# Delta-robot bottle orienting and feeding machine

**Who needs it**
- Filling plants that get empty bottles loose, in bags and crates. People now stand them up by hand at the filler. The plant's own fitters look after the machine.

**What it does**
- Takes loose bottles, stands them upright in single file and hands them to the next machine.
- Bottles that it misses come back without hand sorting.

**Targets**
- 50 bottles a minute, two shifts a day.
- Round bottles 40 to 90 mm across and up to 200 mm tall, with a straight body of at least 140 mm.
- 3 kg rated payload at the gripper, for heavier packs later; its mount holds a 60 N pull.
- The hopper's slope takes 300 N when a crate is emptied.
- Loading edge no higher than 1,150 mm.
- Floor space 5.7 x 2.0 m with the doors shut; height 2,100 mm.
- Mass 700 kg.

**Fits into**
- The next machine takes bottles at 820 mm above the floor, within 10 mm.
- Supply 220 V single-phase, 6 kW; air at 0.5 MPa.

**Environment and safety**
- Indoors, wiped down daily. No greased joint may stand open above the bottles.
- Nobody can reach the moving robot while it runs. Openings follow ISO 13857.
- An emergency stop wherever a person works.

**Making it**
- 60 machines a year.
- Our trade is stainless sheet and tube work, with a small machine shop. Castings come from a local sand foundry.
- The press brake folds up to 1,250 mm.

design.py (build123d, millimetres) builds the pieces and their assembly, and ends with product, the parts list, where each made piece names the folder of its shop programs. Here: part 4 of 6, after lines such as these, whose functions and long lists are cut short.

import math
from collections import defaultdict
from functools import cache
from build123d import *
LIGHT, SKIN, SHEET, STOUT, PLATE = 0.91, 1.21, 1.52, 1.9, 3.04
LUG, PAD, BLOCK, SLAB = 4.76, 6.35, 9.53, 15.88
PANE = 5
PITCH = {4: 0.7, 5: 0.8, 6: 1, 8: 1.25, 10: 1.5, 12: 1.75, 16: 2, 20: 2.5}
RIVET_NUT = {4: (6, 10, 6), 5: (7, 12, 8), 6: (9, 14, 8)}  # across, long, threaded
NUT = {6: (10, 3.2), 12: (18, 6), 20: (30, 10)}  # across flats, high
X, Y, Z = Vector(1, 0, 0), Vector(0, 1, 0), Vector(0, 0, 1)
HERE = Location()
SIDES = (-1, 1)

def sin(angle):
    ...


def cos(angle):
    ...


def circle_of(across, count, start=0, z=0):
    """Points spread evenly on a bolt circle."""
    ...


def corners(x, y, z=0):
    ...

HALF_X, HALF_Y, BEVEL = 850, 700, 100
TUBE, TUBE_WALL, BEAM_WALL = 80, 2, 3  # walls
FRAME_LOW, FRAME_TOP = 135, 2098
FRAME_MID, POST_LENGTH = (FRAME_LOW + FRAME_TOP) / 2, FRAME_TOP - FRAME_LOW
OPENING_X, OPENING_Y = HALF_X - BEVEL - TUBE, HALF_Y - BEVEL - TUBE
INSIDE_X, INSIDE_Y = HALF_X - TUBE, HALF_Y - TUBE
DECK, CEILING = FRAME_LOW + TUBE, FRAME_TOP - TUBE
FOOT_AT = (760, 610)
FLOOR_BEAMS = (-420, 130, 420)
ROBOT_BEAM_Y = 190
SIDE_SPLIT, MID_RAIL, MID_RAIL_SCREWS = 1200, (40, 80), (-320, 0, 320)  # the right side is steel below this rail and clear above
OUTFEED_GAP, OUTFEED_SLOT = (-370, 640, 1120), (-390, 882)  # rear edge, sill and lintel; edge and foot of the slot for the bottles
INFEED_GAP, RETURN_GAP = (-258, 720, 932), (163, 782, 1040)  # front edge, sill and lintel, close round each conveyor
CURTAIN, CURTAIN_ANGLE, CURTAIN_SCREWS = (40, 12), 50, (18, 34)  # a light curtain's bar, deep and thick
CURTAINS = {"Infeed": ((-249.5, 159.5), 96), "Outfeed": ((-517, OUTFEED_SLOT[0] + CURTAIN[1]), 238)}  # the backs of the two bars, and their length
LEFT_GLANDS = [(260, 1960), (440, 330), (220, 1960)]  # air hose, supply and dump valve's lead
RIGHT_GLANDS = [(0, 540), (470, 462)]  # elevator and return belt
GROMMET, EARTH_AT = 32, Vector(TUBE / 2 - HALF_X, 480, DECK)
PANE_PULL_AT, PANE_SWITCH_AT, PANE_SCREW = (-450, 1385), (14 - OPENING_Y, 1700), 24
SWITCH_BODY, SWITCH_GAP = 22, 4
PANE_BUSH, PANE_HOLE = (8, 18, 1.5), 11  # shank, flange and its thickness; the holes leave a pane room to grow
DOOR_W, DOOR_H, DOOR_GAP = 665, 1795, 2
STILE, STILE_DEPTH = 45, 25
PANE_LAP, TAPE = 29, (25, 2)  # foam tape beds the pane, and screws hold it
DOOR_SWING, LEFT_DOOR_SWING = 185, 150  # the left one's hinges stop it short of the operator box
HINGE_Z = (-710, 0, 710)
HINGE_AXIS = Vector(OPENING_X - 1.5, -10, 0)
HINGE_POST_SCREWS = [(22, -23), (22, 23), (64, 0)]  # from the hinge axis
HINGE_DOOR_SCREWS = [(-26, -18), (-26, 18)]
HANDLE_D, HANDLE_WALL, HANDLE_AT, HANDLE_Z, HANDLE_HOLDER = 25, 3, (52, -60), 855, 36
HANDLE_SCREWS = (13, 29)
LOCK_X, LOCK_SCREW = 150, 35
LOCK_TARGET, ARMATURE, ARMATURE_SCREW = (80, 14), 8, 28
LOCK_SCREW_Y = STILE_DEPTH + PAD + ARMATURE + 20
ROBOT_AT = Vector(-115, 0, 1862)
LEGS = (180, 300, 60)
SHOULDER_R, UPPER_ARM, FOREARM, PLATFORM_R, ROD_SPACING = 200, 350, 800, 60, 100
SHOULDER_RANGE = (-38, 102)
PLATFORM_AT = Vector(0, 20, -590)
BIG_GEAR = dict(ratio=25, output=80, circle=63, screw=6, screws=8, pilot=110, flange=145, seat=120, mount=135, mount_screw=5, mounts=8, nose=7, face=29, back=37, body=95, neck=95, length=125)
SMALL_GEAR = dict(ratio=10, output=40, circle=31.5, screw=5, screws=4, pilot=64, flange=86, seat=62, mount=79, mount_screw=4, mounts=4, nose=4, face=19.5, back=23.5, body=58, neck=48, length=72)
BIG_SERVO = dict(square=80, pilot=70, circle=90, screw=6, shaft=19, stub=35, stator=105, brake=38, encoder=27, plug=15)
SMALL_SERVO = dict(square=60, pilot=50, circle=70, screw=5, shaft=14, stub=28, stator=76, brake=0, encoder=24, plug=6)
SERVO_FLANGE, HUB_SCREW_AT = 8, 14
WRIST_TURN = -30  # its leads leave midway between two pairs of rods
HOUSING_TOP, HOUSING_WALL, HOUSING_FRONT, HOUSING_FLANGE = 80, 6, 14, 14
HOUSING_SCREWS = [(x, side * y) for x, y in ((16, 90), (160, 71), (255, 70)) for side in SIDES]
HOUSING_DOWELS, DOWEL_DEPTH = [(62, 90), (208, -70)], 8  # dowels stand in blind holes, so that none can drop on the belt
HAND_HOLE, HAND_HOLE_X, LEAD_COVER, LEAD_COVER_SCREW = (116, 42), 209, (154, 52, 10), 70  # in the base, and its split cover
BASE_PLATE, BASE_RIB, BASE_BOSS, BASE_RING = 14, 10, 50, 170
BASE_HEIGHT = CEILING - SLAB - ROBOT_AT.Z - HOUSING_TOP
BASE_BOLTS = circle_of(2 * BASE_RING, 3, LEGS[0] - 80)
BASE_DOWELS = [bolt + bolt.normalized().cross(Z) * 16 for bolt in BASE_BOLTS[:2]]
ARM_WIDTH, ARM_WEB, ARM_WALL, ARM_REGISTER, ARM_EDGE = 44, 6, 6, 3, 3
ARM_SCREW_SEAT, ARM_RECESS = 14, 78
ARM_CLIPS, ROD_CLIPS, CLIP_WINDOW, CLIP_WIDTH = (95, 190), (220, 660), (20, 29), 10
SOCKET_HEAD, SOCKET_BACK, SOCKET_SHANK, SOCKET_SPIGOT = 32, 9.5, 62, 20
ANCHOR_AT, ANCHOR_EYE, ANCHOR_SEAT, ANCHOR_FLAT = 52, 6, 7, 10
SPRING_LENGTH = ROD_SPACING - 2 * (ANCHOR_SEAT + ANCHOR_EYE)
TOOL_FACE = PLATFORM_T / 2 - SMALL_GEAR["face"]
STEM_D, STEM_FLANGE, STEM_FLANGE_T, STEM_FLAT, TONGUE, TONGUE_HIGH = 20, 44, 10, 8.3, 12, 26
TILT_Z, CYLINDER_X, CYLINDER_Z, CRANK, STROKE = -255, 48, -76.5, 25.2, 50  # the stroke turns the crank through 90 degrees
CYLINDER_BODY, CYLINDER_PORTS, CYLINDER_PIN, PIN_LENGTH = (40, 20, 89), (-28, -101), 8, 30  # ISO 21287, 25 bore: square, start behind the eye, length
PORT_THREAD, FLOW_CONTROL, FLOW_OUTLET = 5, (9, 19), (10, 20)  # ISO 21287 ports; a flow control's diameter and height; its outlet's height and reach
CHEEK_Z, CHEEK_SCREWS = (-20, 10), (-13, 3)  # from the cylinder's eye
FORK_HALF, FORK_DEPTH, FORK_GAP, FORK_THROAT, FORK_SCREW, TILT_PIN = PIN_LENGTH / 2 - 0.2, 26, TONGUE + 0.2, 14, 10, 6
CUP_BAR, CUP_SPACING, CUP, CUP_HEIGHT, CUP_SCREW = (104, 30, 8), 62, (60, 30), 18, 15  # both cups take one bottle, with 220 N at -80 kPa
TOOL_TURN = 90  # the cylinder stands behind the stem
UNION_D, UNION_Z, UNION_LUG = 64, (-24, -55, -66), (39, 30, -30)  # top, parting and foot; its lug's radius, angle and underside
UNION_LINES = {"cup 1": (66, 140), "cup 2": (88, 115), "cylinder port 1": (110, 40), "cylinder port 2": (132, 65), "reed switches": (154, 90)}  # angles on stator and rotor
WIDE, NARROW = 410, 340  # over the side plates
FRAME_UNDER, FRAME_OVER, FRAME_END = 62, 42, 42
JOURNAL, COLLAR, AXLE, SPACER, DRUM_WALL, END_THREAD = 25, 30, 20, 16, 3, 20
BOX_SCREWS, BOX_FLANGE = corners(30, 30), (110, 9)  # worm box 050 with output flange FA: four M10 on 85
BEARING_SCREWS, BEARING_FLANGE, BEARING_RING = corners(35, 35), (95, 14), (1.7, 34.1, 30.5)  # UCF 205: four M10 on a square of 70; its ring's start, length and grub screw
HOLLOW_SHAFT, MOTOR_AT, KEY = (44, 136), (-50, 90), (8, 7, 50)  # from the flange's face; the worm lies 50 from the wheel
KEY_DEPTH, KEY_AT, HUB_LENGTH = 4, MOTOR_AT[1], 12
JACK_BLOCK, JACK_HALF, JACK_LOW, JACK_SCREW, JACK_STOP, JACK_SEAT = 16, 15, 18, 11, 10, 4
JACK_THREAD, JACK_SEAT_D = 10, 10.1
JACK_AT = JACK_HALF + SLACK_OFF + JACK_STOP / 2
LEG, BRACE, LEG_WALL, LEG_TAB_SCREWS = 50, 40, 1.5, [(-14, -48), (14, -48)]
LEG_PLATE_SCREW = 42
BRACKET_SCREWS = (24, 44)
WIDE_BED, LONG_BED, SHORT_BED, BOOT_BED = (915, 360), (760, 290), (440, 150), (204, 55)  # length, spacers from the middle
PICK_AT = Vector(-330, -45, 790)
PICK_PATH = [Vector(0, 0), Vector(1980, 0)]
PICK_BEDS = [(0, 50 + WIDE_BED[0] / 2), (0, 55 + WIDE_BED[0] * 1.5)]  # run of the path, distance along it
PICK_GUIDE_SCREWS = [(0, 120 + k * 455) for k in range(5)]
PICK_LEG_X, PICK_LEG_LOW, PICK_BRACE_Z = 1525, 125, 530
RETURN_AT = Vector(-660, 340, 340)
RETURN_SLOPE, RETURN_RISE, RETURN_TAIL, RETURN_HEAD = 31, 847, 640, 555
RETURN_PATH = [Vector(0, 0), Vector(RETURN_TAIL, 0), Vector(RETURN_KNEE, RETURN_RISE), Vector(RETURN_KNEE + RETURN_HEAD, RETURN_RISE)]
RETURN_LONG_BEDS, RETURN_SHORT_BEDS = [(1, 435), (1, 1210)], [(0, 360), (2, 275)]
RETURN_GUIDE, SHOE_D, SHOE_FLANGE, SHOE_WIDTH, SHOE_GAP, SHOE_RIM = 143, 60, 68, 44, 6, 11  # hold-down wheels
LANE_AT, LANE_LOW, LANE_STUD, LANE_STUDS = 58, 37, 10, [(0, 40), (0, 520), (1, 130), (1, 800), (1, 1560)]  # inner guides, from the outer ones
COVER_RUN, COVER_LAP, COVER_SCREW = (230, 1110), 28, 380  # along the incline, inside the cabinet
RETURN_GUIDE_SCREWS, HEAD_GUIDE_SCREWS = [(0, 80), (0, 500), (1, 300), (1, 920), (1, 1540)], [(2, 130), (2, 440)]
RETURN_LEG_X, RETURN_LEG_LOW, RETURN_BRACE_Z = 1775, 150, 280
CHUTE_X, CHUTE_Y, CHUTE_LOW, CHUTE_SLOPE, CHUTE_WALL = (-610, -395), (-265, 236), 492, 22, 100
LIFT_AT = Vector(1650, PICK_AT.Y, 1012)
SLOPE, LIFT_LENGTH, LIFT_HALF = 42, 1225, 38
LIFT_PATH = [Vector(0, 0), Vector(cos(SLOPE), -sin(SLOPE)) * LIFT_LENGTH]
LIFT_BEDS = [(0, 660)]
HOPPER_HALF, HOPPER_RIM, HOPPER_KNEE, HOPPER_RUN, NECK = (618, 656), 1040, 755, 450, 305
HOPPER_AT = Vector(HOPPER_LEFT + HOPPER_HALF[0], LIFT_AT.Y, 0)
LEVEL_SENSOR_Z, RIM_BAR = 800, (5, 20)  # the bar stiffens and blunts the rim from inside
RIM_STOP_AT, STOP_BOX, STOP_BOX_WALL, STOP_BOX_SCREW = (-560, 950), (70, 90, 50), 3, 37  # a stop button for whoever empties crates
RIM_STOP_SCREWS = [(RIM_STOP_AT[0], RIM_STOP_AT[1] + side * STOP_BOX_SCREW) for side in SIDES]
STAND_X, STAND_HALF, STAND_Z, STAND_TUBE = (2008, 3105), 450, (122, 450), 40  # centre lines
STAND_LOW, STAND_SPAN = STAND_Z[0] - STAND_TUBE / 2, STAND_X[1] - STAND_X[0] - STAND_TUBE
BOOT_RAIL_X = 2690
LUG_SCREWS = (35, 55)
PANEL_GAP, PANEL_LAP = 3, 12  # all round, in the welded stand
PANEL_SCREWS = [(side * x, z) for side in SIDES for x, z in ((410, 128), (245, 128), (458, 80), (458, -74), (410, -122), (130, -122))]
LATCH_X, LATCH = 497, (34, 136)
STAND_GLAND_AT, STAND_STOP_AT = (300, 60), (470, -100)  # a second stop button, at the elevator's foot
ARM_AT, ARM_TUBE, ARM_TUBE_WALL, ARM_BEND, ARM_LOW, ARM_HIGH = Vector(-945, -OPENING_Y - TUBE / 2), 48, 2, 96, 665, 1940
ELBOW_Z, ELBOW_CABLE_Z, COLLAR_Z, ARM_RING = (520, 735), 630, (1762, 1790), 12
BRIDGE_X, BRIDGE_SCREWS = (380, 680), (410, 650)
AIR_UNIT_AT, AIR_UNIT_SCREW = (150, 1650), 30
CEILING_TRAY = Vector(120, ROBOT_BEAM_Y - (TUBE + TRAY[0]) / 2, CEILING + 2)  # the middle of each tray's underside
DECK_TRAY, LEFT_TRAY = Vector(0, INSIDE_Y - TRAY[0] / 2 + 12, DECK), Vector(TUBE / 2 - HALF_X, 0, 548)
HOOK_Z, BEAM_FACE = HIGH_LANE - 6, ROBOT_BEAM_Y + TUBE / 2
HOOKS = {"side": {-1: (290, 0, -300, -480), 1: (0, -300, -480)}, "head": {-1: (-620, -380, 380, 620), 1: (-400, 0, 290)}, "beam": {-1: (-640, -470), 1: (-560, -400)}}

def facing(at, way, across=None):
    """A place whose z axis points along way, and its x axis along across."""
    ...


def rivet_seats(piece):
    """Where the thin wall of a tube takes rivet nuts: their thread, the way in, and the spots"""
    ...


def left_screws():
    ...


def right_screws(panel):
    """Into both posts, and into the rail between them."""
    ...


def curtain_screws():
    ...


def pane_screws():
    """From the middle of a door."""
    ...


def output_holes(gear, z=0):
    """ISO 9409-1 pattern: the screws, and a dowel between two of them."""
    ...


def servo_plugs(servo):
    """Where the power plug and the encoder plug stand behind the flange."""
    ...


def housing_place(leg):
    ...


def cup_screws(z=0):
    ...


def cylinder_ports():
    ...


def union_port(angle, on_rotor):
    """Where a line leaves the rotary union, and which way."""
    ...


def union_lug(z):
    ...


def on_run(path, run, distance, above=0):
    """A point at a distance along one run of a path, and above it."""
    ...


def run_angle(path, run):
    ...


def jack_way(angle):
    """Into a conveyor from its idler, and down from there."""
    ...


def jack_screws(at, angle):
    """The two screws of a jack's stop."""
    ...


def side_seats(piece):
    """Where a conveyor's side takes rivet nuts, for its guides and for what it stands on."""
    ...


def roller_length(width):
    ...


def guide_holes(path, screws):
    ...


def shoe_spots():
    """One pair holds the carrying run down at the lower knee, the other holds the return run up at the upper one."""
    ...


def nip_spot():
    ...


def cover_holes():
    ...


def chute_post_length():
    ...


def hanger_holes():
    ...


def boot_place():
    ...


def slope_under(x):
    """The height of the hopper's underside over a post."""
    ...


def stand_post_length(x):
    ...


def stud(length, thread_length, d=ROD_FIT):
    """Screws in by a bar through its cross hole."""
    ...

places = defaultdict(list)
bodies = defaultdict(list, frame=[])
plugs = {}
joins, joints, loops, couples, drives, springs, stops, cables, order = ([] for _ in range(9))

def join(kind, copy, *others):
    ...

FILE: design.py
class Bench:
    """A subassembly with a frame of its own. Pieces are put on in order, each from the way given."""

    def __init__(self, name=None, frame=HERE, body="frame"):
        self.name, self.frame, self.body = name, frame, body
        self.steps = [] if name else order

    def at(self, *point):
        return [round(v, 3) for v in (self.frame * Pos(Vector(*point))).position]

    def way(self, way):
        return [round(v, 6) + 0 for v in (self.frame * Pos(way)).position - self.frame.position]

    def local(self, way):
        return (self.frame.inverse() * Pos(self.frame.position + way)).position

    def inside(self, frame=HERE, body=None):
        """The same bench, seen from another frame."""
        view = Bench(self.name, self.frame * frame, body or self.body)
        view.steps = self.steps
        return view

    def aside(self, name, frame=HERE, body=None):
        return Bench(name, self.frame * frame, body or self.body)

    def copy(self, piece, place, body=None):
        places[piece].append(self.frame * place)
        bodies[body or self.body].append(name := f"{piece}-{len(places[piece])}")
        return name

    def step(self, names, way=None, travel=100, path=None):
        how = {"path": [self.way(Vector(move)) for move in path]} if path else {"from": self.way(way), "travel": travel} if way is not None else {}
        self.steps.append({"put": names, **how})
        return names

    def put(self, piece, place=HERE, way=None, travel=100, path=None, body=None, **joined):
        """One copy; joined names the copies that it is welded, pressed, glued or clamped to."""
        name = self.step([self.copy(piece, place, body)], way, travel, path)[0]
        for kind, others in joined.items():
            join(kind, name, *([others] if isinstance(others, str) else others))
        return name

    def puts(self, piece, spots, way, travel=100):
        return self.step([self.copy(piece, place) for place in spots], way, travel)

    def unit(self, parts, place, way=None, travel=100):
        """A bought unit: its parts, each with its body, go on together."""
        return self.step([self.copy(piece, place, body) for piece, body in parts], way, travel)

    def screws(self, kind, d, length, way, spots, travel=0, then=None):
        """Screws whose heads bear at the spots and look along way; then is the rest of their way out."""
        names, travel = [self.copy(f"{kind} screw M{d}x{length}", facing(spot, way)) for spot in spots], travel or length + 10
        return self.step(names, way, travel, then and [way * travel, then])

    def rivet_nuts(self, tube, seats=None):
        """Set into a thin wall: in all the seats of a tube, or in those given in the bench's own frame."""
        piece, number = tube.split("-")
        view = self if seats else self.inside(self.frame.inverse() * places[piece][int(number) - 1])
        for d, way, spots in seats or rivet_seats(piece):
            join("crimp", tube, *view.puts(f"Rivet nut M{d}", [facing(spot, -way) for spot in spots], -way, 300))

    def foot(self, parts, d, at, under):
        """A levelling foot, with its lock nut against the thread's plate."""
        foot = self.aside(f"M{d} foot {len(places[parts[0]]) + 1}", Pos(at))
        foot.unit([(part, None) for part in parts], HERE)
        foot.put(f"Nut M{d}", Pos(0, 0, under - NUT[d][1]), Z, 90)
        self.take(foot, -Z, 80)

    def earth(self, name, on, place, path):
        """A welded earth stud, with its ring terminal and nut."""
        stud = self.inside(place)
        stud.put("Earth stud", path=path, weld=on)
        stud.put("Earth lug", Pos(0, 0, 2), path=path)
        stud.put("Nut M6", Pos(0, 0, 3), path=path)
        stud.plug(name, (22, 0, 5), X)

    def plug(self, name, at, way, body=None):
        """Where a cable or hose ends, and the way it leaves."""
        plugs[name] = (body or self.body, Vector(self.at(at)), Vector(self.way(way)))

    def wind(self, piece, place=HERE):
        """A belt or chain, laid round its wheels and closed there."""
        self.steps.append({"put": [name := self.copy(piece, place)], "in_place": "wound"})
        return name

    def take(self, group, way=None, travel=100, path=None):
        order.append({"group": group.name, "steps": group.steps})
        self.step(["@" + group.name], way, travel, path)

    def hinge(self, name, on, at, axis, moves=None, **more):
        joints.append({"name": name, "type": "hinge", "on": on, "moves": moves or name, "at": self.at(at), "axis": self.way(axis), **more})


def made(folder, material="stainless steel 304", finish="brushed stainless steel", **more):
    return {"folder": folder, "material": material, "finish": finish, **more}


def standard(name, finish="stainless steel"):
    return {"bought": name, "finish": finish}


def bought(name, finish, material, grams, *threads):
    return {"bought": name, "finish": finish, "material": material, "grams": grams, **({"threads": sum(threads, [])} if threads else {})}


def rivet_nut(d, grams):
    _, length, threaded = RIVET_NUT[d]
    return bought(f"flush rivet nut M{d}", "stainless steel", "stainless steel", grams, thread(d, threaded, Z, [(0, 0, -length)]))


def thread(d, depth, way, spots, male=False, pitch=None):
    return [{"male": male, "d": d, "pitch": pitch or PITCH[d], "from": list(Vector(spot)), "to": list(Vector(spot) + way * depth)} for spot in spots]


FLIP = Pos(0, 0, FRAME_MID) * Rot(0, 180, 0) * Pos(0, 0, -FRAME_MID)  # right for left
ABOUT = Rot(0, 0, 180)  # front for rear


def build_frame(site):
    """TIG-welded: front and rear frames, side frames, beams, then the skins."""
    frame = site.aside("cabinet frame")
    levels = (FRAME_LOW + TUBE / 2, FRAME_TOP - TUBE / 2)
    door_post = Pos(OPENING_X + TUBE / 2, TUBE / 2 - HALF_Y, FRAME_MID)
    side_post = Pos(TUBE / 2 - HALF_X, -OPENING_Y - TUBE / 2, FRAME_MID)
    foot = lambda a, b: facing((a * FOOT_AT[0], b * FOOT_AT[1], FRAME_LOW - SLAB), Z, X * a if a == b else Y * b)
    rail = lambda b, level: facing((0, b * (HALF_Y - TUBE / 2), level), X * -b, Y * -b)
    sills = {-1: frame.put("Long rail", rail(-1, levels[0]))}
    beams = [frame.put(f"{where} floor beam", facing((x, 0, levels[0]), -Y, X), Z, weld=sills[-1]) for where, x in zip(("Left", "Middle", "Right"), FLOOR_BEAMS)]
    sills[1] = frame.put("Long rail", rail(1, levels[0]), Y, weld=beams)
    turns = {(1, -1): HERE, (-1, -1): FLIP, (-1, 1): ABOUT, (1, 1): ABOUT * FLIP}
    posts = {(a, b): frame.put("Door post", turn * door_post, X * a, weld=sills[b]) for (a, b), turn in turns.items()}
    heads = {b: frame.put("Head rail", rail(b, levels[1]), Z, weld=[posts[a, b] for a in SIDES]) for b in SIDES}
    plates = {(a, b): frame.put("Foot plate", foot(a, b), -Z, weld=post) for (a, b), post in posts.items()}
    kinds = {(-1, -1): ("Arm post", HERE), (1, -1): ("Side post", FLIP), (1, 1): ("Rear post", ABOUT), (-1, 1): ("Enclosure post", ABOUT * FLIP)}
    sides = {(a, b): frame.put(piece, turn * side_post, X * a, weld=plates[a, b]) for (a, b), (piece, turn) in kinds.items()}
    rails = {(a, level): frame.put("Side rail", facing((a * (HALF_X - TUBE / 2), 0, level), Y, X), X * a, weld=[sides[a, b] for b in SIDES]) for a in SIDES for level in levels}
    tops = [rails[a, levels[1]] for a in SIDES]
    mid_rail = frame.put("Mid rail", facing((HALF_X - MID_RAIL[0] / 2, 0, SIDE_SPLIT), Y, X), X, weld=[sides[1, b] for b in SIDES])
    robot_beams = [frame.put("Robot beam", facing((0, b * ROBOT_BEAM_Y, levels[1]), X, Y), Z, weld=tops) for b in SIDES]
    frame.put("Mount plate", Pos(ROBOT_AT.X, ROBOT_AT.Y, CEILING - SLAB), -Z, weld=robot_beams)
    for a, b in posts:
        out, round_ = Vector(a, b, 0).normalized(), 2 * TUBE_WALL
        middle = Vector(a * (HALF_X - BEVEL / 2 - round_), b * (HALF_Y - BEVEL / 2 - round_), FRAME_MID) + out * round_
        frame.put("Bevel strip", facing(middle, out, Z.cross(out)), out, weld=[posts[a, b], sides[a, b]])
    frame.put("Cable tray", Pos(CEILING_TRAY), Z, weld=robot_beams[1])
    frame.put("Cable tray", Pos(DECK_TRAY), Z, weld=beams)
    for k, side in enumerate(SIDES):
        faces = [(tops[k], X * -side, [(side * INSIDE_X, y, HOOK_Z) for y in HOOKS["side"][side]]), (heads[side], Y * -side, [(x, side * INSIDE_Y, HOOK_Z) for x in HOOKS["head"][side]]),
                 (robot_beams[k], Y * side, [(x, side * BEAM_FACE, HOOK_Z) for x in HOOKS["beam"][side]])]
        for tube, out, spots in faces:
            join("weld", tube, *frame.puts("Cable hook", [facing(spot, Z, out) for spot in spots], -Z, 60))
    frame.put("Cable hook", facing((BRIDGE_X[0] - 150, TUBE - BEAM_FACE, CEILING), Z, Y), -Z, 60, weld=robot_beams[0])
    frame.put("Floor", Pos(0, 0, FRAME_LOW - LIGHT), -Z, weld=[*sills.values(), *(rails[a, levels[0]] for a in SIDES)])
    frame.put("Roof", Pos(0, 0, FRAME_TOP), Z, weld=[*heads.values(), *tops])
    frame.earth("frame earth", rails[-1, levels[0]], Pos(EARTH_AT), [Z * 20])
    for tube in (*beams, *posts.values(), *heads.values(), *sides.values(), *robot_beams, mid_rail):
        frame.rivet_nuts(tube)
    for side in SIDES:
        frame.put("Grommet", facing((TUBE / 2 * (1 + side) - HALF_X, ARM_AT.Y, ELBOW_CABLE_Z), X * side), X * side, 300, press=sides[-1, -1])  # it snaps in by barbs
    site.take(frame)
    for spot in corners(*FOOT_AT):
        site.foot(("Cabinet foot", "Foot pad"), 20, spot, FRAME_LOW - SLAB)
    return [sides[-1, b] for b in SIDES]


def screw_pane(bench, bush, length, spots):
    """The pane's free face is the bench's z = 0."""
    bench.puts(bush, [Pos(spot) for spot in spots], Z, 20)
    bench.screws("Button", 5, length, Z, [spot + Z * PANE_BUSH[2] for spot in spots])


def build_doors(site):
    for name, turn, up in (("right door", HERE, 1), ("left door", FLIP, -1), ("rear left door", ABOUT, 1), ("rear right door", ABOUT * FLIP, -1)):
        wall = site.inside(turn * Pos(0, -HALF_Y, FRAME_MID))
        door = wall.aside(name, body=name)
        middle, y = DOOR_GAP + DOOR_W / 2, STILE_DEPTH / 2
        stile = door.put("Hinge stile", Pos(DOOR_GAP + DOOR_W - STILE / 2, y, 0))
        rails = {end: door.put("Door rail", facing((middle, y, end * (DOOR_H - STILE) / 2), X * -end, Z * end), Z * end, weld=stile) for end in SIDES}
        meeting = door.put("Handle stile", Pos(DOOR_GAP + STILE / 2, y, 0) * Rot(0, 180, 0), -X, weld=rails.values())
        pad = door.inside(facing((LOCK_X, STILE_DEPTH, up * (DOOR_H / 2 - LOCK_TARGET[1] / 2 - 1)), Y, X))
        pad.put("Lock target", HERE, Z, weld=rails[up])
        target = pad.put("Lock armature", Pos(0, 0, PAD), Z)
        pad.screws("Button", 4, 10, Z, [(side * ARMATURE_SCREW, 0, PAD + ARMATURE - 3) for side in SIDES])
        for tube in (stile, meeting, *rails.values()):
            door.rivet_nuts(tube)
        tape = door.put("Glazing tape", facing((middle, STILE_DEPTH, 0), Y, X), Y, glue=[stile, meeting, *rails.values()])
        door.put("Door pane", facing((middle, STILE_DEPTH + TAPE[1], 0), Y, X), Y, glue=tape)
        screw_pane(door.inside(facing((middle, STILE_DEPTH + TAPE[1] + PANE, 0), Y, X)), "Door bush", 20, pane_screws())
        holders = door.puts("Handle holder", [Pos(0, 0, end * HANDLE_Z) for end in SIDES], -Y)
        door.screws("Cap", 5, 25, -Y, [(x, -14, end * HANDLE_Z) for end in SIDES for x in HANDLE_SCREWS])
        bar = door.put("Handle bar", Pos(*HANDLE_AT, 5 - DOOR_H / 2), Z, DOOR_H, press=holders)
        for end in SIDES:
            door.put("Spring pin 4x32", facing((*HANDLE_AT, end * HANDLE_Z), X) * Pos(0, 0, -16), X, 50, press=bar)
            door.put("Bar plug", facing((*HANDLE_AT, end * (DOOR_H / 2 - 5)), Z * end), Z * end, 20, press=bar)
        kind = "Stop hinge" if name == "left door" else "Hinge"
        for level in HINGE_Z:
            hinge = door.unit([(f"{kind} leaf", "frame"), (f"{kind} block", name)], Pos(HINGE_AXIS + Z * level), -Y)
        door.screws("Cap", 5, 16, -Y, [(HINGE_AXIS.X + x, HINGE_AXIS.Y + 5, level + z) for level in HINGE_Z for x, z in HINGE_DOOR_SCREWS])
        lock = wall.put("Door lock", facing((LOCK_X, LOCK_SCREW_Y, up * (CEILING - FRAME_MID)), Z * up, X), Z * -up)
        wall.screws("Cap", 5, 30, Z * -up, [(LOCK_X + end * LOCK_SCREW, LOCK_SCREW_Y, up * (CEILING - FRAME_MID - 20)) for end in SIDES])
        wall.take(door, -Y, 200)
        wall.screws("Button", 5, 16, -Y, [(HINGE_AXIS.X + x, -4, level + z) for level in HINGE_Z for x, z in HINGE_POST_SCREWS])
        wall.hinge(name, "frame", HINGE_AXIS, Z, range=[0, LEFT_DOOR_SWING if name == "left door" else DOOR_SWING], holds_by=[lock, target])
        stops.append({"joint": name, "at": 0, "between": [target, lock]})
        if name == "left door":
            stops.append({"joint": name, "at": LEFT_DOOR_SWING, "between": hinge[::-1]})
        wall.plug(name, (LOCK_X + 45, LOCK_SCREW_Y + 10, up * (CEILING - FRAME_MID - 10)), X)


def fit_glands(bench, spots):
    """In a thin wall whose outer face is the bench's z = 0."""
    bench.puts("Gland", [Pos(x, y, 0) for x, y in spots], Z, 30)
    bench.puts("Gland nut", [facing((x, y, -SKIN), -Z) for x, y in spots], -Z, 30)


def fit_curtain(panel, wall, which, inward, lintel):
    """A light curtain across an opening, on the panel's inner face; it passes only what has a bottle's size and moves with the conveyor."""
    front, rear = CURTAINS[which][0]
    bench = panel.inside(facing((0, (front + rear) / 2, lintel), Z, inward))
    bench.put(f"{which} bracket", HERE, X, 30, weld=wall)
    for side, role in zip(SIDES, ("sender", "receiver")):
        bar = bench.inside(facing((sum(CURTAIN_SCREWS) / 2, side * (rear - front - CURTAIN[1]) / 2, 0), Z, X * -side))
        bar.put(f"{which} curtain", HERE, -Z, 20)
        bar.screws("Button", 4, 10, Z, [Vector(spot) + Z * STOUT for spot in curtain_screws()])
        bench.plug(f"{which} {role}", (sum(CURTAIN_SCREWS) / 2 + CURTAIN[0] / 2, side * (rear - front - CURTAIN[1]) / 2, -8), X)

def build_sides(site):
    spots = lambda x, screws: [(x, y, z) for y, z in screws]
    left = site.aside("left side", Pos(-HALF_X - SKIN, 0, 0))
    fit_curtain(left.inside(Pos(SKIN, 0, 0)), left.put("Left wall"), "Outfeed", X, OUTFEED_GAP[2])
    left.put("Air unit", Pos(0, *AIR_UNIT_AT), -X)
    left.screws("Button", 5, 10, X, [(SKIN, AIR_UNIT_AT[0] + side * AIR_UNIT_SCREW, AIR_UNIT_AT[1]) for side in SIDES])
    fit_glands(left.inside(facing((0, 0, 0), -X, -Y)), [(-y, z) for y, z in LEFT_GLANDS[::2]])
    left.put("Supply gland", facing((0, *LEFT_GLANDS[1]), -X), -X, 30)
    left.put("Supply gland nut", facing((SKIN, *LEFT_GLANDS[1]), X), X, 30)
    left.plug("air unit", (-27, AIR_UNIT_AT[0] + 60, AIR_UNIT_AT[1]), Y)
    left.plug("dump valve", (-27, AIR_UNIT_AT[0] + 45, AIR_UNIT_AT[1] + 22), Z)
    site.take(left, path=[(-CURTAIN_ANGLE - 5, 0, 0), (0, 1300, 0)])
    site.screws("Button", 5, 12, -X, spots(-HALF_X - SKIN, left_screws()))
    lower = site.aside("right wall", Pos(HALF_X, 0, 0))
    lower.put("Right wall")
    fit_glands(lower.inside(facing((SKIN, 0, 0), X, Y)), RIGHT_GLANDS)
    site.take(lower, path=[(12, 0, -5), (0, 1300, 0)])
    site.screws("Button", 5, 12, X, spots(HALF_X + SKIN, right_screws("wall")))
    upper = site.aside("infeed plate", Pos(HALF_X, 0, 0))
    fit_curtain(upper, upper.put("Infeed plate"), "Infeed", -X, INFEED_GAP[2])
    site.take(upper, path=[(0, 0, 120), (CURTAIN_ANGLE + 20, 0, 0), (0, 0, 1400)])
    site.screws("Button", 5, 12, X, spots(HALF_X + SHEET, right_screws("plate")))
    switch = site.inside(Pos(HALF_X - SWITCH_GAP, *PANE_SWITCH_AT))
    switch.put("Pane switch", HERE, Y, 30)
    switch.screws("Cap", 5, 30, Y, [(-SWITCH_BODY / 2, 4, end * PANE_SCREW) for end in SIDES])
    switch.plug("pane switch", (-SWITCH_BODY / 2, 0, 32), Z)
    right = site.aside("right side", Pos(HALF_X, 0, 0))
    right.put("Side pane")
    for piece, (y, z) in (("Pane pull", PANE_PULL_AT), ("Pane tag", PANE_SWITCH_AT)):
        right.put(piece, Pos(PANE, y, z), X)
        right.screws("Button", 5, 12, -X, [(0, y, z + end * PANE_SCREW) for end in SIDES])
    site.take(right, X)
    screw_pane(site.inside(facing((HALF_X + PANE, 0, 0), X, Y)), "Side bush", 16, [Vector(spot) for spot in right_screws("pane")])


def shoulder_angle(leg, platform=PLATFORM_AT):
    """How far the upper arm hangs below level when the platform stands there."""
    p = (Rot(0, 0, -leg) * Pos(platform)).position + X * (PLATFORM_R - SHOULDER_R)
    span = math.hypot(p.X, p.Z)
    return math.degrees(math.atan2(-p.Z, p.X) - math.acos((UPPER_ARM ** 2 + p.length ** 2 - FOREARM ** 2) / (2 * UPPER_ARM * span)))


def fit_reducer(bench, size, gear, name, moves, turn, way=None):
    """The bench's z is the output axis."""
    _, output, sun = bench.step([bench.copy(f"{size} reducer", HERE), bench.copy(f"{size} output", Rot(0, 0, turn), moves), bench.copy(f"{size} sun", HERE, name + " rotor")], way, 40)
    bench.hinge(name + " rotor", bench.body, (0, 0, 0), Z)
    couples.append({"follows": name + " rotor", "drive": name, "ratio": gear["ratio"], "between": [sun, output], "unit": True})


def fit_servo(bench, size, gear, servo, name):
    """Keyed into the reducer's hub, whose set screw is reached through the side."""
    flange = bench.inside(Pos(0, 0, -gear["length"]))
    parts = [(f"{size} stator", None), (f"{size} rotor", name + " rotor"), (f"{size} encoder", None)] + [(f"{size} brake", None)] * bool(servo["brake"])
    stator, rotor, *_ = flange.unit(parts, HERE, -Z, 60)
    flange.screws("Cap", servo["screw"], 20, -Z, circle_of(servo["circle"], 4, 45, -SERVO_FLANGE))
    flange.inside(body=name + " rotor").screws("Set", 5, 6, -X, [(-servo["shaft"] / 2 - 6, 0, HUB_SCREW_AT)], servo["square"])
    for lead, z in zip(("power", "encoder"), servo_plugs(servo)):
        flange.plug(f"{name} {lead}", (0, servo["square"] / 2 + servo["plug"], z), Y)
    return [stator, rotor]


def fit_pin(bench, d, at, half):
    """A shoulder screw across two cheeks, and its lock nut."""
    bench.put("Tilt pin" if d == TILT_PIN else "Cylinder pin", facing(at - Y * half, Y), Y, 50)
    bench.put(f"Lock nut M{5 if d == TILT_PIN else 6}", facing(at - Y * half, -Y), -Y, 20)


def build_tool(bench):
    """Stem, rotary union, tilting fork with two cups, and the cylinder that tips the bottle away from itself."""
    group, tool = bench.aside("tool stem", body="wrist"), bench.inside(body="wrist")
    screws, dowel = output_holes(SMALL_GEAR, TOOL_FACE - STEM_FLANGE_T)
    stem = group.put("Tool stem")
    group.put("Dowel 5x12", Pos(dowel[0].X, dowel[0].Y, TOOL_FACE - 6), Z, 20, press=stem)
    group.put("Tilt bush", facing((0, -TONGUE / 2, TILT_Z), Y), -Y, 20, press=stem)
    tool.take(group, -Z, 30)
    tool.screws("Cap", 5, 20, -Z, screws)
    bench.unit([("Union stator", None), ("Union rotor", "wrist")], HERE, -Z, 10 - TILT_Z)
    bench.screws("Cap", 5, 25, -Z, [union_lug(UNION_LUG[2])], 60)
    tool.screws("Set", 5, 6, -X, [(-STEM_D / 2 - 6, 0, sum(UNION_Z[1:]) / 2)], 30)
    for name, (standing, turning) in UNION_LINES.items():
        bench.plug(f"stator {name}", *union_port(standing, False))
        tool.plug(f"rotor {name}", *union_port(turning, True))
    cheeks = STEM_FLAT + PAD
    for side in SIDES:
        tool.put("Cylinder cheek", facing((0, side * STEM_FLAT + PAD * (side > 0), CYLINDER_Z), -Y, X), Y * side, 20)
    tool.screws("Cap", 5, 40, Y, [(0, cheeks, CYLINDER_Z + z) for z in CHEEK_SCREWS])
    tool.puts("Lock nut M5", [facing((0, -cheeks, CYLINDER_Z + z), -Y) for z in CHEEK_SCREWS], -Y, 20)

    head, under = tool.aside("tool head", Pos(0, 0, TILT_Z), "tilt"), -FORK_DEPTH - CUP_BAR[2]
    head.put("Tilt fork")
    head.put("Cup bar", Pos(0, 0, under), -Z, 20)
    head.screws("Cap", 5, 16, -Z, [(0, side * FORK_SCREW, under) for side in SIDES])
    for k, side in enumerate(SIDES, 1):
        cup = head.inside(Pos(side * CUP_SPACING / 2, 0, under))
        cup.put("Suction cup", HERE, -Z, 30)
        cup.plug(f"cup {k}", (0, 22, -4), Y)
    head.screws("Button", 4, 12, Z, cup_screws(-FORK_DEPTH), 80)
    tool.take(head, -Z, 60)
    eye, crank = Vector(CYLINDER_X, 0, CYLINDER_Z), Vector(CRANK, 0, TILT_Z + CRANK)
    fit_pin(tool.inside(body="tilt"), TILT_PIN, Z * TILT_Z, FORK_HALF)
    line = (eye - crank).normalized()
    barrel = tool.inside(facing(eye, line, Y.cross(line)), "tilt cylinder")
    cylinder = barrel.unit([("Tilt cylinder", None), ("Tilt piston", "tilt piston")], HERE, X, 60)
    barrel.puts("Flow control", [facing(port, X, Y) for port in cylinder_ports()], X, 20)
    for k, port in enumerate(cylinder_ports(), 1):
        barrel.plug(f"cylinder port {k}", port + Vector(*FLOW_OUTLET), Y)
    barrel.plug("reed switches", (0, CYLINDER_BODY[0] / 2 - 4, sum(CYLINDER_PORTS) / 2), Y)
    fit_pin(tool, CYLINDER_PIN, eye, cheeks)
    fit_pin(tool.inside(body="tilt"), CYLINDER_PIN, crank, FORK_HALF)
    tool.hinge("tilt", "wrist", (0, 0, TILT_Z), Y)
    tool.hinge("tilt cylinder", "wrist", eye, Y)
    joints.append({"name": "tilt stroke", "type": "slide", "on": "tilt cylinder", "moves": "tilt piston", "at": tool.at(eye), "axis": tool.way(-line), "range": [0, STROKE]})
    loops.append({"between": ["tilt piston", "tilt"], "at": tool.at(crank), "axis": tool.way(Y)})
    drives.append({"joint": "tilt stroke", "by": cylinder, "rated": 206, "peak": 245, "speed": 250})  # 25 bore and 10 rod at 0.5 MPa: pulling, pushing


def build_robot(site):
    robot = site.inside(Pos(ROBOT_AT))
    head = robot.aside("robot head")
    base = head.put("Robot base", Pos(0, 0, HOUSING_TOP))
    join("press", base, *head.puts("Dowel 6x20", [Pos(spot + Z * (HOUSING_TOP + BASE_HEIGHT - DOWEL_DEPTH - 2)) for spot in BASE_DOWELS], Z, 20))
    axes = [Rot(0, 0, leg) * facing((SHOULDER_R, ARM_REGISTER - ARM_WIDTH / 2, 0), Y, -X) for leg in LEGS]  # y up, z toward the arm
    angles = [shoulder_angle(leg) for leg in LEGS]
    for k, (leg, axis, angle) in enumerate(zip(LEGS, axes, angles), 1):
        name = f"shoulder {k}"
        drive = head.aside(f"drive {k}", axis)
        fit_reducer(drive, "Shoulder", BIG_GEAR, name, f"arm {k}", 180 + angle)
        motor = fit_servo(drive, "Shoulder", BIG_GEAR, BIG_SERVO, name)
        unit = head.aside(f"drive unit {k}")
        housing = unit.put("Drive housing", housing_place(leg))
        for x, y in HOUSING_DOWELS:
            unit.put("Dowel 6x20", housing_place(leg) * Pos(x, y, HOUSING_TOP - DOWEL_DEPTH), Z, 20, press=housing)
        front = unit.inside(axis)
        front.take(drive, Z, 320)
        front.screws("Cap", BIG_GEAR["mount_screw"], 20, Z, circle_of(BIG_GEAR["mount"], BIG_GEAR["mounts"], 0, -BIG_GEAR["face"]))
        head.take(unit, -Z, 40)
        head.inside(housing_place(leg)).screws("Cap", 8, 25, Z, [(x, y, HOUSING_TOP + BASE_PLATE) for x, y in HOUSING_SCREWS])
        lid = head.inside(housing_place(leg) * Pos(HAND_HOLE_X, 0, HOUSING_TOP + BASE_PLATE))
        lid.put("Lead cover", HERE, Z, 20)
        lid.screws("Button", 5, 20, Z, [(end * LEAD_COVER_SCREW, 0, LEAD_COVER[2]) for end in SIDES])
        front.hinge(name, "frame", (0, 0, 0), Z, f"arm {k}", range=[round(limit - angle, 1) for limit in SHOULDER_RANGE])
        drives.append({"joint": name, "by": motor, "rated": 75, "peak": 200, "speed": 720, "brake": True})  # 3.18 N m at 3000 rpm, 25:1, 94%
    robot.take(head, path=[(0, 0, -200), (0, -1300, 0)])
    robot.screws("Cap", 12, 75, -Z, [bolt + Z * HOUSING_TOP for bolt in BASE_BOLTS], 300)

    for k, (axis, angle) in enumerate(zip(axes, angles), 1):
        hub = robot.inside(axis * Rot(0, 0, 180 + angle), f"arm {k}")
        arm = hub.aside(f"upper arm {k}", Pos(0, 0, ARM_WIDTH / 2 - ARM_REGISTER))
        blade = arm.put("Upper arm")
        screws, dowel = output_holes(BIG_GEAR, ARM_SCREW_SEAT)
        arm.put("Dowel 6x14", Pos(dowel[0].X, dowel[0].Y, ARM_REGISTER - ARM_WIDTH / 2 - 6), -Z, 20, press=blade)
        for side in SIDES:
            arm.put("Ball stud", facing((UPPER_ARM, 0, side * ROD_SPACING / 2), Z * side), Z * side, 20)
        if k == 1:
            arm.puts("Arm clip", [Pos(x, 0, ARM_WEB / 2) for x in ARM_CLIPS], Z, 30)
            arm.screws("Button", 4, 8, Z, [(x, 0, ARM_WEB / 2 + 3) for x in ARM_CLIPS])
        hub.take(arm, Z, 30)
        hub.screws("Cap", BIG_GEAR["screw"], 25, Z, screws, 60, hub.local(-Z) * 300)

    hand = robot.aside("platform", Pos(PLATFORM_AT), "platform")
    hand.put("Platform")
    for leg in LEGS:
        for side in SIDES:
            hand.inside(Rot(0, 0, leg)).put("Ball stud", facing((PLATFORM_R, side * ROD_SPACING / 2, 0), Y * side), Y * side, 20)
    drive = hand.inside(Rot(0, 0, WRIST_TURN) * facing((0, 0, TOOL_FACE), -Z, X))
    fit_reducer(drive, "Wrist", SMALL_GEAR, "wrist", "wrist", WRIST_TURN + 270 - TOOL_TURN, -Z)
    hand.screws("Cap", SMALL_GEAR["mount_screw"], 12, Z, circle_of(SMALL_GEAR["mount"], SMALL_GEAR["mounts"], WRIST_TURN, TOOL_FACE + SMALL_GEAR["back"]))
    motor = fit_servo(drive, "Wrist", SMALL_GEAR, SMALL_SERVO, "wrist")
    drive.hinge("wrist", "platform", (0, 0, 0), Z, range=[-360, 360])
    drives.append({"joint": "wrist", "by": motor, "rated": 12, "peak": 34, "speed": 1800})  # 1.27 N m at 3000 rpm, 10:1, 95%
    build_tool(hand.inside(Rot(0, 0, TOOL_TURN)))

    for k, (leg, angle) in enumerate(zip(LEGS, angles), 1):
        along, anchors = Vector(-sin(leg), cos(leg)), {}
        for side, letter in zip(SIDES, "ab"):
            name = f"rod {k}{letter}"
            top = (Rot(0, 0, leg) * Pos(SHOULDER_R + UPPER_ARM * cos(angle), side * ROD_SPACING / 2, -UPPER_ARM * sin(angle))).position
            foot = (Pos(PLATFORM_AT) * Rot(0, 0, leg) * Pos(PLATFORM_R, side * ROD_SPACING / 2)).position
            line = (top - foot).normalized()
            rod = robot.aside(name, facing(foot, line, (along * -side).cross(line).normalized()), name)
            tube = rod.put("Forearm tube", Pos(0, 0, SOCKET_SHANK))
            if name == "rod 1b":
                join("clamp", tube, *rod.puts("Rod clip", [Pos(0, 0, z) for z in ROD_CLIPS], Z, FOREARM))
            for end in (HERE, Pos(0, 0, FOREARM) * Rot(0, 180, 0)):
                tip = rod.inside(end)
                socket = tip.put("Socket", HERE, -Z, 30, glue=tube)  # epoxy, in a length jig
                tip.put("Liner", facing((0, 0, 0), Y), Y, 20, press=socket)
                tip.put("Spring anchor", facing((0, ANCHOR_SEAT, ANCHOR_AT), Y, X), Y, 20)
                anchors.setdefault(side, []).append([name, tip.at(0, ANCHOR_SEAT + ANCHOR_EYE, ANCHOR_AT)])
            robot.take(rod, along * side, 25)
            joints.append({"name": f"elbow {k}{letter}", "type": "ball", "on": f"arm {k}", "moves": name, "at": robot.at(top), "axis": robot.way(along)})
            if name == "rod 1a":
                robot.take(hand, along, 25)
                joints.append({"name": "platform ball", "type": "ball", "on": name, "moves": "platform", "at": robot.at(foot), "axis": robot.way(along)})
            else:
                loops.append({"between": [name, "platform"], "type": "ball", "at": robot.at(foot), "axis": robot.way(along)})
        for start, end in zip(anchors[-1], anchors[1]):
            a, b = Vector(start[1]), Vector(end[1])
            spring = site.put("Forearm spring", facing((a + b) / 2, b - a) * Pos(0, 0, -SPRING_LENGTH / 2), Vector(cos(leg), sin(leg)), 30, body=start[0])
            springs.append({"copy": spring, "from": start, "to": end})


UPRIGHT = Rot(90, 0, 0)  # a conveyor's own frame: x along it, y up, z toward the viewer


def build_idler(bench, name, wheel, axle_piece, length):
    """A wheel on two bearings and a dead axle, along the bench's z."""
    group = bench.aside(name)
    shaft = group.put(axle_piece)
    shell = group.put(wheel, HERE, Z, length, body=name)
    for side in SIDES:
        inner, outer = group.unit([("Inner ring", None), ("Outer ring", name)], facing((0, 0, side * length / 2), Z * -side), Z * side, 60)
        join("press", inner, shaft)
        join("press", outer, shell)
    group.hinge(name, bench.body, (0, 0, 0), Z)
    return group, shaft, shell


def fit_gear_motor(bench, name):
    """On the outside of a side plate, which is the bench's z = 0."""
    piece, hand = ("Head gear motor", -1) if name == "return belt" else ("Gear motor", 1)
    motor = bench.unit([(piece, None), ("Worm wheel", name)], HERE, Z, 40)
    bench.screws("Button", 10, 25, -Z, [spot - Z * PLATE for spot in BOX_SCREWS])
    for spot in BOX_SCREWS:
        bench.put("Lock nut M10", Pos(spot + Z * BOX_FLANGE[1]), path=[Z * 16, spot.normalized() * 60])
    bench.hinge(name, "frame", (0, 0, 0), Z)
    bench.plug(name, (hand * (MOTOR_AT[0] - 85), -205, MOTOR_AT[1]), -Y)
    drives.append({"joint": name, "by": motor, "rated": 35, "peak": 70, "speed": 280})  # 0.25 kW at 1400 rpm, 30:1, 70%
    return motor[0]


def close_gear_motor(bench, name, case):
    end = HOLLOW_SHAFT[1]
    bench.put("End washer", Pos(0, 0, end), Z, 20, body=name)
    bench.inside(body=name).screws("Button", 8, 20, Z, [(0, 0, end + PLATE)])
    bench.put("Shaft cap", Pos(0, 0, end + 2), Z, 30, press=case)  # it snaps in by a bead


def fit_flange_bearing(bench, name):
    housing = bench.unit([("Flange bearing", None), ("Flange bearing ring", name)], HERE, Z, 20)[0]
    bench.screws("Button", 10, 30, -Z, [spot - Z * PLATE for spot in BEARING_SCREWS])
    bench.puts("Lock nut M10", [Pos(spot + Z * BEARING_FLANGE[1]) for spot in BEARING_SCREWS], Z, 20)
    return housing


def lock_flange_bearing(bench, name, housing):
    bench.inside(body=name).screws("Set", 6, 6, Y, [(0, JOURNAL / 2 + 5.99, BEARING_RING[2])])
    bench.put("Bearing cap", HERE, Z, 30, press=housing)  # it snaps in by a bead


def jack_frame(at, angle, side, half):
    """At an idler, midway through the jack inside the plate whose outer face is at z = side * half; x runs into the conveyor, y up."""
    inward, down = jack_way(angle)
    return facing(at + Z * side * (half - PLATE - JACK_BLOCK / 2), down.cross(inward), inward)


def fit_jack_stop(bench, at, angle, side, half):
    bench.put("Jack stop", jack_frame(at, angle, side, half) * Pos(JACK_AT, -JACK_LOW, 0), Z * -side, 20)
    bench.screws("Button", 5, 12, Z * side, [spot + Z * side * half for spot in jack_screws(at, angle)])


def build_conveyor(site, name, at, side_piece, belt_piece, width, path, drive_end, motor_turn, beds, jack=80):
    """Built on its rear plate. beds: (piece, place, size) of each."""
    size = "Wide" if width == WIDE else "Narrow"
    bench, half, length = site.aside(name, Pos(at) * UPRIGHT), width / 2, roller_length(width)
    drive, tail = path[drive_end], path[-1 - drive_end]
    inward = run_angle(path, 0) if drive_end else run_angle(path, len(path) - 2) + 180
    seats = lambda side: [(d, Z * -side, [spot + Z * side * half for spot in spots]) for d, spots in side_seats(side_piece)]
    bench.rivet_nuts(bench.put(side_piece, Pos(0, 0, -half)), seats(-1))
    fit_jack_stop(bench, tail, inward, -1, half)
    ties = [tail] + path[1:-1]
    for piece, place, (_, spacing) in beds:
        deck = bench.inside(place * Rot(-90, 0, 0))
        deck.put(piece, HERE, -Y, width)
        deck.puts(f"{size} spacer", [facing((side * spacing, 0, 0), Y) for side in SIDES], -Z, 80)
        spots = [(place * Pos(side * spacing, 0)).position for side in SIDES]
        bench.screws("Button", 8, 20, -Z, [spot - Z * half for spot in spots])
        ties += spots
    back = bench.inside(facing(drive - Z * half, -Z, Vector(cos(motor_turn), sin(motor_turn))))
    case = fit_gear_motor(back, name)

    drum = back.aside(name + " drum", Pos(0, 0, -half), name)
    shaft = drum.put(f"{size} shaft")
    hub = drum.put("Drum hub", Pos(0, 0, length / 2), Z, 180, weld=shaft)
    shell = drum.put(f"{size} drum", Pos(0, 0, -length / 2), -Z, width + 60, weld=hub)
    drum.put("Drum hub", facing((0, 0, -length / 2), -Z), -Z, 80, weld=[shaft, shell])
    drum.put("Key", Pos(0, 0, half + KEY_AT), X, 10)
    back.take(drum, -Z, 180)
    close_gear_motor(back, name, case)

    wheels = {}
    for point, role in zip([tail] + path[1:-1], ("idler", "lower knee", "upper knee")):
        group, shaft, wheels[f"{name} {role}"] = build_idler(bench.inside(Pos(point)), f"{name} {role}", f"{size} idler", f"{size} axle", length)
        for side in SIDES * (role == "idler"):
            group.put("Jack block", jack_frame(Vector(), inward, side, half), Z * side, 30, press=shaft)
        bench.take(group, Z, width)
        bench.screws("Button", 8, 20, -Z, [point - Z * half])
    strap = bench.wind(belt_piece)
    couples.extend({"follows": joint, "drive": name, "between": [shell, wheel], "belt": strap} for joint, wheel in wheels.items())

    front = bench.aside(name + " front")
    front.rivet_nuts(front.put(side_piece, Pos(0, 0, half - PLATE)), seats(1))
    housing = fit_flange_bearing(front.inside(Pos(drive + Z * half)), name)
    fit_jack_stop(front, tail, inward, 1, half)
    bench.take(front, Z, 60)
    bench.screws("Button", 8, 20, Z, [spot + Z * half for spot in ties])
    lock_flange_bearing(bench.inside(Pos(drive + Z * half)), name, housing)
    for side in SIDES:
        bench.inside(jack_frame(tail, inward, side, half)).screws("Set", JACK_THREAD, jack, -X, [(JACK_AT - JACK_STOP / 2 + JACK_SEAT - jack, -JACK_LOW, 0)])
    return bench, strap, shell


def beds_on(piece, size, path, beds):
    return [(piece, Pos(on_run(path, run, middle)) * Rot(0, 0, run_angle(path, run)), size) for run, middle in beds]


def fit_guide(bench, piece, gauge, side, width, spots):
    bench.put(piece, Pos(0, 0, width / 2 if side > 0 else -width / 2 - gauge), Z * side, 20)
    bench.screws("Button", 5, 12, Z * side, [spot + Z * side * (width / 2 + gauge) for spot in spots])


def fit_foot(bench, x, y, low):
    bench.foot(("Levelling foot", "Foot stem"), 12, Vector(x, y), low - BLOCK)


def build_legs(site, conveyor, name, x, at, axis_z, width, piece, low, brace_z):
    """A welded H under a conveyor, on feet or on plates for the deck."""
    legs, top = site.aside(name, Pos(x, at.Y, 0)), axis_z - FRAME_UNDER
    cross = legs.put("Wide brace" if width == WIDE else "Narrow brace", facing((0, 0, brace_z), Y, X))
    for side in SIDES:
        y = side * (width - LEG) / 2
        tube = legs.put(piece, Pos(0, y, (low + top) / 2), Y * side, 30, weld=cross)
        legs.put("Leg tab", facing((0, side * width / 2, axis_z), Y * side, X * -side), Y * side, 30, weld=tube)
        legs.put(*(("Leg plate", Pos(0, y, DECK)) if low > DECK else ("Leg plug", Pos(0, y, low - BLOCK))), -Z, 30, weld=tube)
    for side in SIDES * (low < DECK):
        fit_foot(legs, 0, side * (width - LEG) / 2, low)
    under = conveyor.inside(conveyor.frame.inverse() * legs.frame)
    under.take(legs, -Z, 60)
    for side in SIDES:
        under.screws("Button", 6, 16, Y * side, [(u, side * (width / 2 + PLATE), axis_z + v) for u, v in LEG_TAB_SCREWS], 17, Z * -100)


def screw_to_deck(site, x, legs):
    site.screws("Cap", 6, 20, Z, [(x, y + side * LEG_PLATE_SCREW, DECK + PAD) for y in legs for side in SIDES])


def build_pick_belt(site):
    bench, *_ = build_conveyor(site, "pick belt", PICK_AT, "Pick side", "Pick belt", WIDE, PICK_PATH, 0, 180, beds_on("Wide bed", WIDE_BED, PICK_PATH, PICK_BEDS))
    for piece, side in (("Near guide", 1), ("Far guide", -1)):
        fit_guide(bench, piece, SHEET, side, WIDE, guide_holes(PICK_PATH, PICK_GUIDE_SCREWS))
    build_legs(site, bench, "deck legs", FLOOR_BEAMS[1], PICK_AT, PICK_AT.Z, WIDE, "Deck leg", DECK + PAD, PICK_BRACE_Z)
    build_legs(site, bench, "pick legs", PICK_LEG_X, PICK_AT, PICK_AT.Z, WIDE, "Pick leg", PICK_LEG_LOW, PICK_BRACE_Z)
    site.take(bench, path=[(0, -175, 10), (1400, 0, 0)])
    screw_to_deck(site, FLOOR_BEAMS[1], [PICK_AT.Y + side * (WIDE - LEG) / 2 for side in SIDES])


def build_return(site):
    beds = beds_on("Long bed", LONG_BED, RETURN_PATH, RETURN_LONG_BEDS) + beds_on("Short bed", SHORT_BED, RETURN_PATH, RETURN_SHORT_BEDS)
    bench, strap, drum = build_conveyor(site, "return belt", RETURN_AT, "Return side", "Return belt", NARROW, RETURN_PATH, -1, 90, beds)
    for side in SIDES:
        guide, wall = bench.aside(f"return guide {side + 2}"), side * NARROW / 2
        outer = guide.put("Incline guide", Pos(0, 0, wall - SKIN * (side < 0)))
        studs = [guide.put("Lane stud", facing(on_run(RETURN_PATH, run, distance, 100) + Z * wall, Z * -side), Z * -side, 20, weld=outer) for run, distance in LANE_STUDS]
        guide.put("Lane guide", Pos(0, 0, wall - side * LANE_AT - SKIN * (side > 0)), Z * -side, 20, weld=studs)
        guide.rivet_nuts(outer, [(5, Z * -side, [spot + Z * (wall + side * SKIN) for spot in cover_holes()])])
        bench.take(guide, Y, 200)
        bench.screws("Button", 5, 12, Z * side, [spot + Z * (wall + side * SKIN) for spot in guide_holes(RETURN_PATH, RETURN_GUIDE_SCREWS)])
        fit_guide(bench, "Head guide", SKIN, side, NARROW, guide_holes(RETURN_PATH, HEAD_GUIDE_SCREWS))
        for spot, way, under, knee in zip(shoe_spots(), (Y, -Y), (SKIN, 0), ("lower", "upper")):
            name = f"{'front' if side > 0 else 'rear'} {knee} hold-down"
            group, _, wheel = build_idler(bench.inside(facing(spot + Z * side * (NARROW / 2 - PLATE - SHOE_GAP - SHOE_WIDTH / 2), Z * -side)), name, "Belt shoe", "Shoe axle", SHOE_WIDTH)
            bench.take(group, way, 150)
            bench.screws("Button", 8, 20, Z * side, [spot + Z * (wall + side * under)])
            couples.append({"follows": name, "drive": "return belt", "between": [drum, wheel], "belt": strap, "crossed": True})
        bench.put("Nip bar", facing(nip_spot() + Z * (wall - side * PLATE), Z * -side), Vector(1, -1).normalized(), 60)
        bench.screws("Button", 8, 20, Z * side, [nip_spot() + Z * wall])
    bench.put("Return cover", Pos(on_run(RETURN_PATH, 1, sum(COVER_RUN) / 2)) * Rot(0, 0, RETURN_SLOPE) * Rot(-90, 0, 0), Vector(-sin(RETURN_SLOPE), cos(RETURN_SLOPE)), 60)
    for side in SIDES:
        bench.screws("Button", 5, 12, Z * side, [spot + Z * side * (NARROW / 2 + 2 * SKIN) for spot in cover_holes()])
    tail = bench.inside(bench.frame.inverse() * Pos(FLOOR_BEAMS[0], RETURN_AT.Y, DECK))
    for side in SIDES:
        tail.put("Tail bracket", facing((0, side * NARROW / 2, 0), Z, X * side), Y * side, 30)
        tail.screws("Button", 6, 20, Y * side, [(u, side * (NARROW / 2 + LUG), RETURN_AT.Z - DECK + v) for u, v in LEG_TAB_SCREWS])
    build_legs(site, bench, "return legs", RETURN_LEG_X, RETURN_AT, RETURN_AT.Z + RETURN_RISE, NARROW, "Return leg", RETURN_LEG_LOW, RETURN_BRACE_Z)
    site.take(bench, path=[(0, -100, 10), (1700, 0, 0)])
    site.screws("Cap", 6, 20, Z, [(FLOOR_BEAMS[0], RETURN_AT.Y + side * (NARROW / 2 + y), DECK + LUG) for side in SIDES for y in BRACKET_SCREWS])

    chute = site.aside("chute")
    tray = chute.put("Chute", facing((sum(CHUTE_X) / 2, CHUTE_Y[1], CHUTE_LOW), (0, sin(CHUTE_SLOPE), cos(CHUTE_SLOPE)), (0, cos(CHUTE_SLOPE), -sin(CHUTE_SLOPE))))
    post = chute.put("Chute post", facing((FLOOR_BEAMS[0], PICK_AT.Y, DECK + PAD + chute_post_length() / 2), Z, Y), -Z, 30, weld=tray)
    chute.put("Leg plate", Pos(FLOOR_BEAMS[0], PICK_AT.Y, DECK), -Z, 30, weld=post)
    site.take(chute, path=[(0, 0, 10), (0, -1000, 0)])
    screw_to_deck(site, FLOOR_BEAMS[0], [PICK_AT.Y])

def build_hopper(site):
    stand = site.aside("hopper stand", Pos(0, HOPPER_AT.Y, 0))
    middle, face, posts, rails, ties = sum(STAND_X) / 2, STAND_HALF + STAND_TUBE / 2, {}, {}, {}
    for side in SIDES:
        y = side * STAND_HALF
        if side > 0:
            for x, z, piece in ((STAND_X[0], STAND_Z[0], "Stand tie"), (STAND_X[0], STAND_Z[1], "Bearer"), (STAND_X[1], STAND_Z[0], "Stand tie"), (STAND_X[1], STAND_Z[1], "Stand tie"), (BOOT_RAIL_X, STAND_Z[0], "Bearer")):
                ties[x, z] = stand.put(piece, facing((x, 0, z), -Y, X), Z, 50, weld=posts.get((x, -1), rails[-1, z]))
        near = lambda x: [ties[x, z] for z in STAND_Z if (x, z) in ties]
        post = lambda x, across: facing((x, y, STAND_LOW + stand_post_length(x) / 2), Z, across)
        posts[STAND_X[0], side] = stand.put("Tall stand post", post(STAND_X[0], -X), Y if posts else None, weld=near(STAND_X[0]))
        for z in STAND_Z:
            rails[side, z] = stand.put("Stand rail", facing((middle, y, z), X, Y), Y * side, weld=[posts[STAND_X[0], side], *near(BOOT_RAIL_X) * (z == STAND_Z[0])])
        posts[STAND_X[1], side] = stand.put("Short stand post", post(STAND_X[1], X), Y * side, weld=[*near(STAND_X[1]), *(rails[side, z] for z in STAND_Z)])
    for (x, side), post in posts.items():
        stand.put("Stand plug", Pos(x, side * STAND_HALF, STAND_LOW - BLOCK), -Z, 30, weld=post)
    level, ends = sum(STAND_Z) / 2, []
    for x, way in zip(STAND_X, (-X, X)):
        ends.append(stand.inside(facing(Vector(x, 0, level) + way * STAND_TUBE / 2, way, Y)))
        ends[-1].put("Stand end panel", HERE, Z, 30, weld=[posts[x, side] for side in SIDES])
    back = stand.inside(facing((middle, face, level), Y, X))
    back.put("Stand back panel", HERE, Z, 30, weld=[posts[x, 1] for x in STAND_X])
    back.put("Stop button", Pos(*STAND_STOP_AT, SKIN), Z, 60)
    back.put("Switch nut", facing(STAND_STOP_AT, -Z), -Z, 60)
    back.plug("hopper stop", (*STAND_STOP_AT, SKIN - 40), -Z)
    for end in ends:
        fit_glands(end.inside(Pos(0, 0, SKIN)), [STAND_GLAND_AT])
    for x, side in posts:
        fit_foot(stand, x, side * STAND_HALF, STAND_LOW)
        stand.rivet_nuts(posts[x, side], [(5, Y * -side, [(x, side * face, slope_under(x) - z) for z in LUG_SCREWS])])
    for place in zip((BOOT_RAIL_X, STAND_X[0]), STAND_Z):
        stand.rivet_nuts(ties[place])
    stand.earth("hopper earth", ties[BOOT_RAIL_X, STAND_Z[0]], Pos(BOOT_RAIL_X, STAND_HALF - 60, STAND_Z[0] + STAND_TUBE / 2) * Rot(0, 0, 180), [Z * 20])

    beds = beds_on("Wide bed", WIDE_BED, LIFT_PATH, LIFT_BEDS) + [("Boot floor", boot_place(), BOOT_BED)]
    lift, *_ = build_conveyor(site, "elevator", LIFT_AT, "Elevator side", "Elevator belt", WIDE, LIFT_PATH, -1, 90, beds, 60)
    feet = []
    for piece, x, z, spots in zip(("Hanger", "Boot bracket"), (STAND_X[0], BOOT_RAIL_X), STAND_Z[::-1], hanger_holes()):
        for side in SIDES:
            lift.inside(lift.frame.inverse() * stand.frame).put(piece, facing((x, side * WIDE / 2, z + STAND_TUBE / 2), Z, X * side), Y * side, 30)
            lift.screws("Button", 6, 20, Z * -side, [spot - Z * side * (WIDE / 2 + LUG) for spot in spots])
            feet += [(x, side * (WIDE / 2 + y), z + STAND_TUBE / 2 + LUG) for y in BRACKET_SCREWS]
    stand.take(lift, Z, 700)
    stand.screws("Cap", 5, 16, Z, feet)

    bin_ = site.aside("hopper", Pos(HOPPER_AT))
    x, y = HOPPER_HALF
    front = bin_.put("Hopper side")
    end = bin_.put("Hopper end", facing((x, 0, 0), X, Y), X, 30, weld=front)
    slope = bin_.put("End slope", facing((x, 0, HOPPER_KNEE), (sin(SLOPE), 0, -cos(SLOPE)), -Y), X, 30, weld=[front, end])
    rear = bin_.put("Hopper side", ABOUT, Y, 30, weld=[end, slope])
    corner_slopes, inset, rim = {}, RIM_BAR[0] / 2, HOPPER_RIM - RIM_BAR[1] / 2
    bin_.put("End rim", facing((x - inset, 0, rim), Y, X), Z, 30, weld=end)
    for side, wall, piece in ((-1, front, "Front cheek"), (1, rear, "Rear cheek")):
        up = Vector(sin(SLOPE), 0, cos(SLOPE))
        at = Vector(-x, side * (y - HOPPER_RUN), HOPPER_KNEE)
        corner_slopes[side] = bin_.put("Corner slope", facing(at - up * SHEET * (side < 0), up * -side, Y * side), -X, 30, weld=wall)
        cheek = bin_.put(piece, HERE, -X, 30, weld=[wall, corner_slopes[side]])
        bin_.put("Side rim", facing((0, side * (y - inset), rim), X, Y), Z, 30, weld=wall)
        bin_.put("Cheek rim", facing((inset - x, side * (y - HOPPER_RUN / 2), rim), Y, X), Z, 30, weld=cheek)
    lugs = []
    for post_x, side in posts:
        out = 1 if post_x > HOPPER_AT.X else -1
        at = Vector(post_x - HOPPER_AT.X, side * face, slope_under(post_x))
        bin_.put("Hopper lug", facing(at + Y * side * PLATE * (side == out), Y * -out, X * out), -Z, 30, weld=slope if out > 0 else corner_slopes[side])
        lugs.append((side, [Vector(post_x, side * (face + PLATE), at.Z - z) for z in LUG_SCREWS]))
    bin_.put("Sensor", facing((x + SHEET, 0, LEVEL_SENSOR_Z), X), X, 30)
    bin_.plug("level sensor", (x + SHEET + 44, 0, LEVEL_SENSOR_Z), X)
    bin_.put("Gland nut", facing((x, 0, LEVEL_SENSOR_Z), -X), -X, 30)
    stop = bin_.aside("rim stop", facing((x + SHEET, *RIM_STOP_AT), X, Y))
    stop.put("Stop box")
    stop.put("Stop button", Pos(0, 0, STOP_BOX[2]), Z, 60)
    stop.put("Switch nut", facing((0, 0, STOP_BOX[2] - STOP_BOX_WALL), -Z), -Z, 60)
    for socket, u in (("rim stop", -15), ("rim stop link", 15)):
        stop.plug(socket, (u, -STOP_BOX[1] / 2, STOP_BOX[2] / 2), -Y)
    bin_.take(stop, X, 30)
    bin_.screws("Button", 5, 10, -X, [(x, *spot) for spot in RIM_STOP_SCREWS])
    stand.take(bin_, Z, 700)
    for side, spots in lugs:
        stand.screws("Button", 5, 12, Y * side, spots)

    door = stand.aside("stand door", facing((middle, -face - SKIN, level - PANEL_GAP), -Y, X))  # it stands on the lower rail
    panel = door.put("Stand door")
    door.put("Stand pane", Pos(0, 0, -SKIN - PANE), -Z, 30)
    door.screws("Button", 4, 12, Z, [(u, v, 0) for u, v in PANEL_SCREWS])
    door.puts("Lock nut M4", [facing((u, v, -SKIN - PANE), -Z) for u, v in PANEL_SCREWS], -Z, 30)
    latches = [door.put("Latch", Pos(side * LATCH_X, 10, 0), Z, 40, clamp=panel) for side in SIDES]
    stand.take(door, -Y, 60)
    for side, latch in zip(SIDES, latches):
        stand.inside(stand.frame.inverse() * door.frame).put("Latch bolt", Pos(side * LATCH_X, 10, 0) * Rot(0, 0, 90 - 90 * side), path=[Z * -60, X * -60 * side, Y * -250], clamp=latch)
    site.take(stand, X, 900)
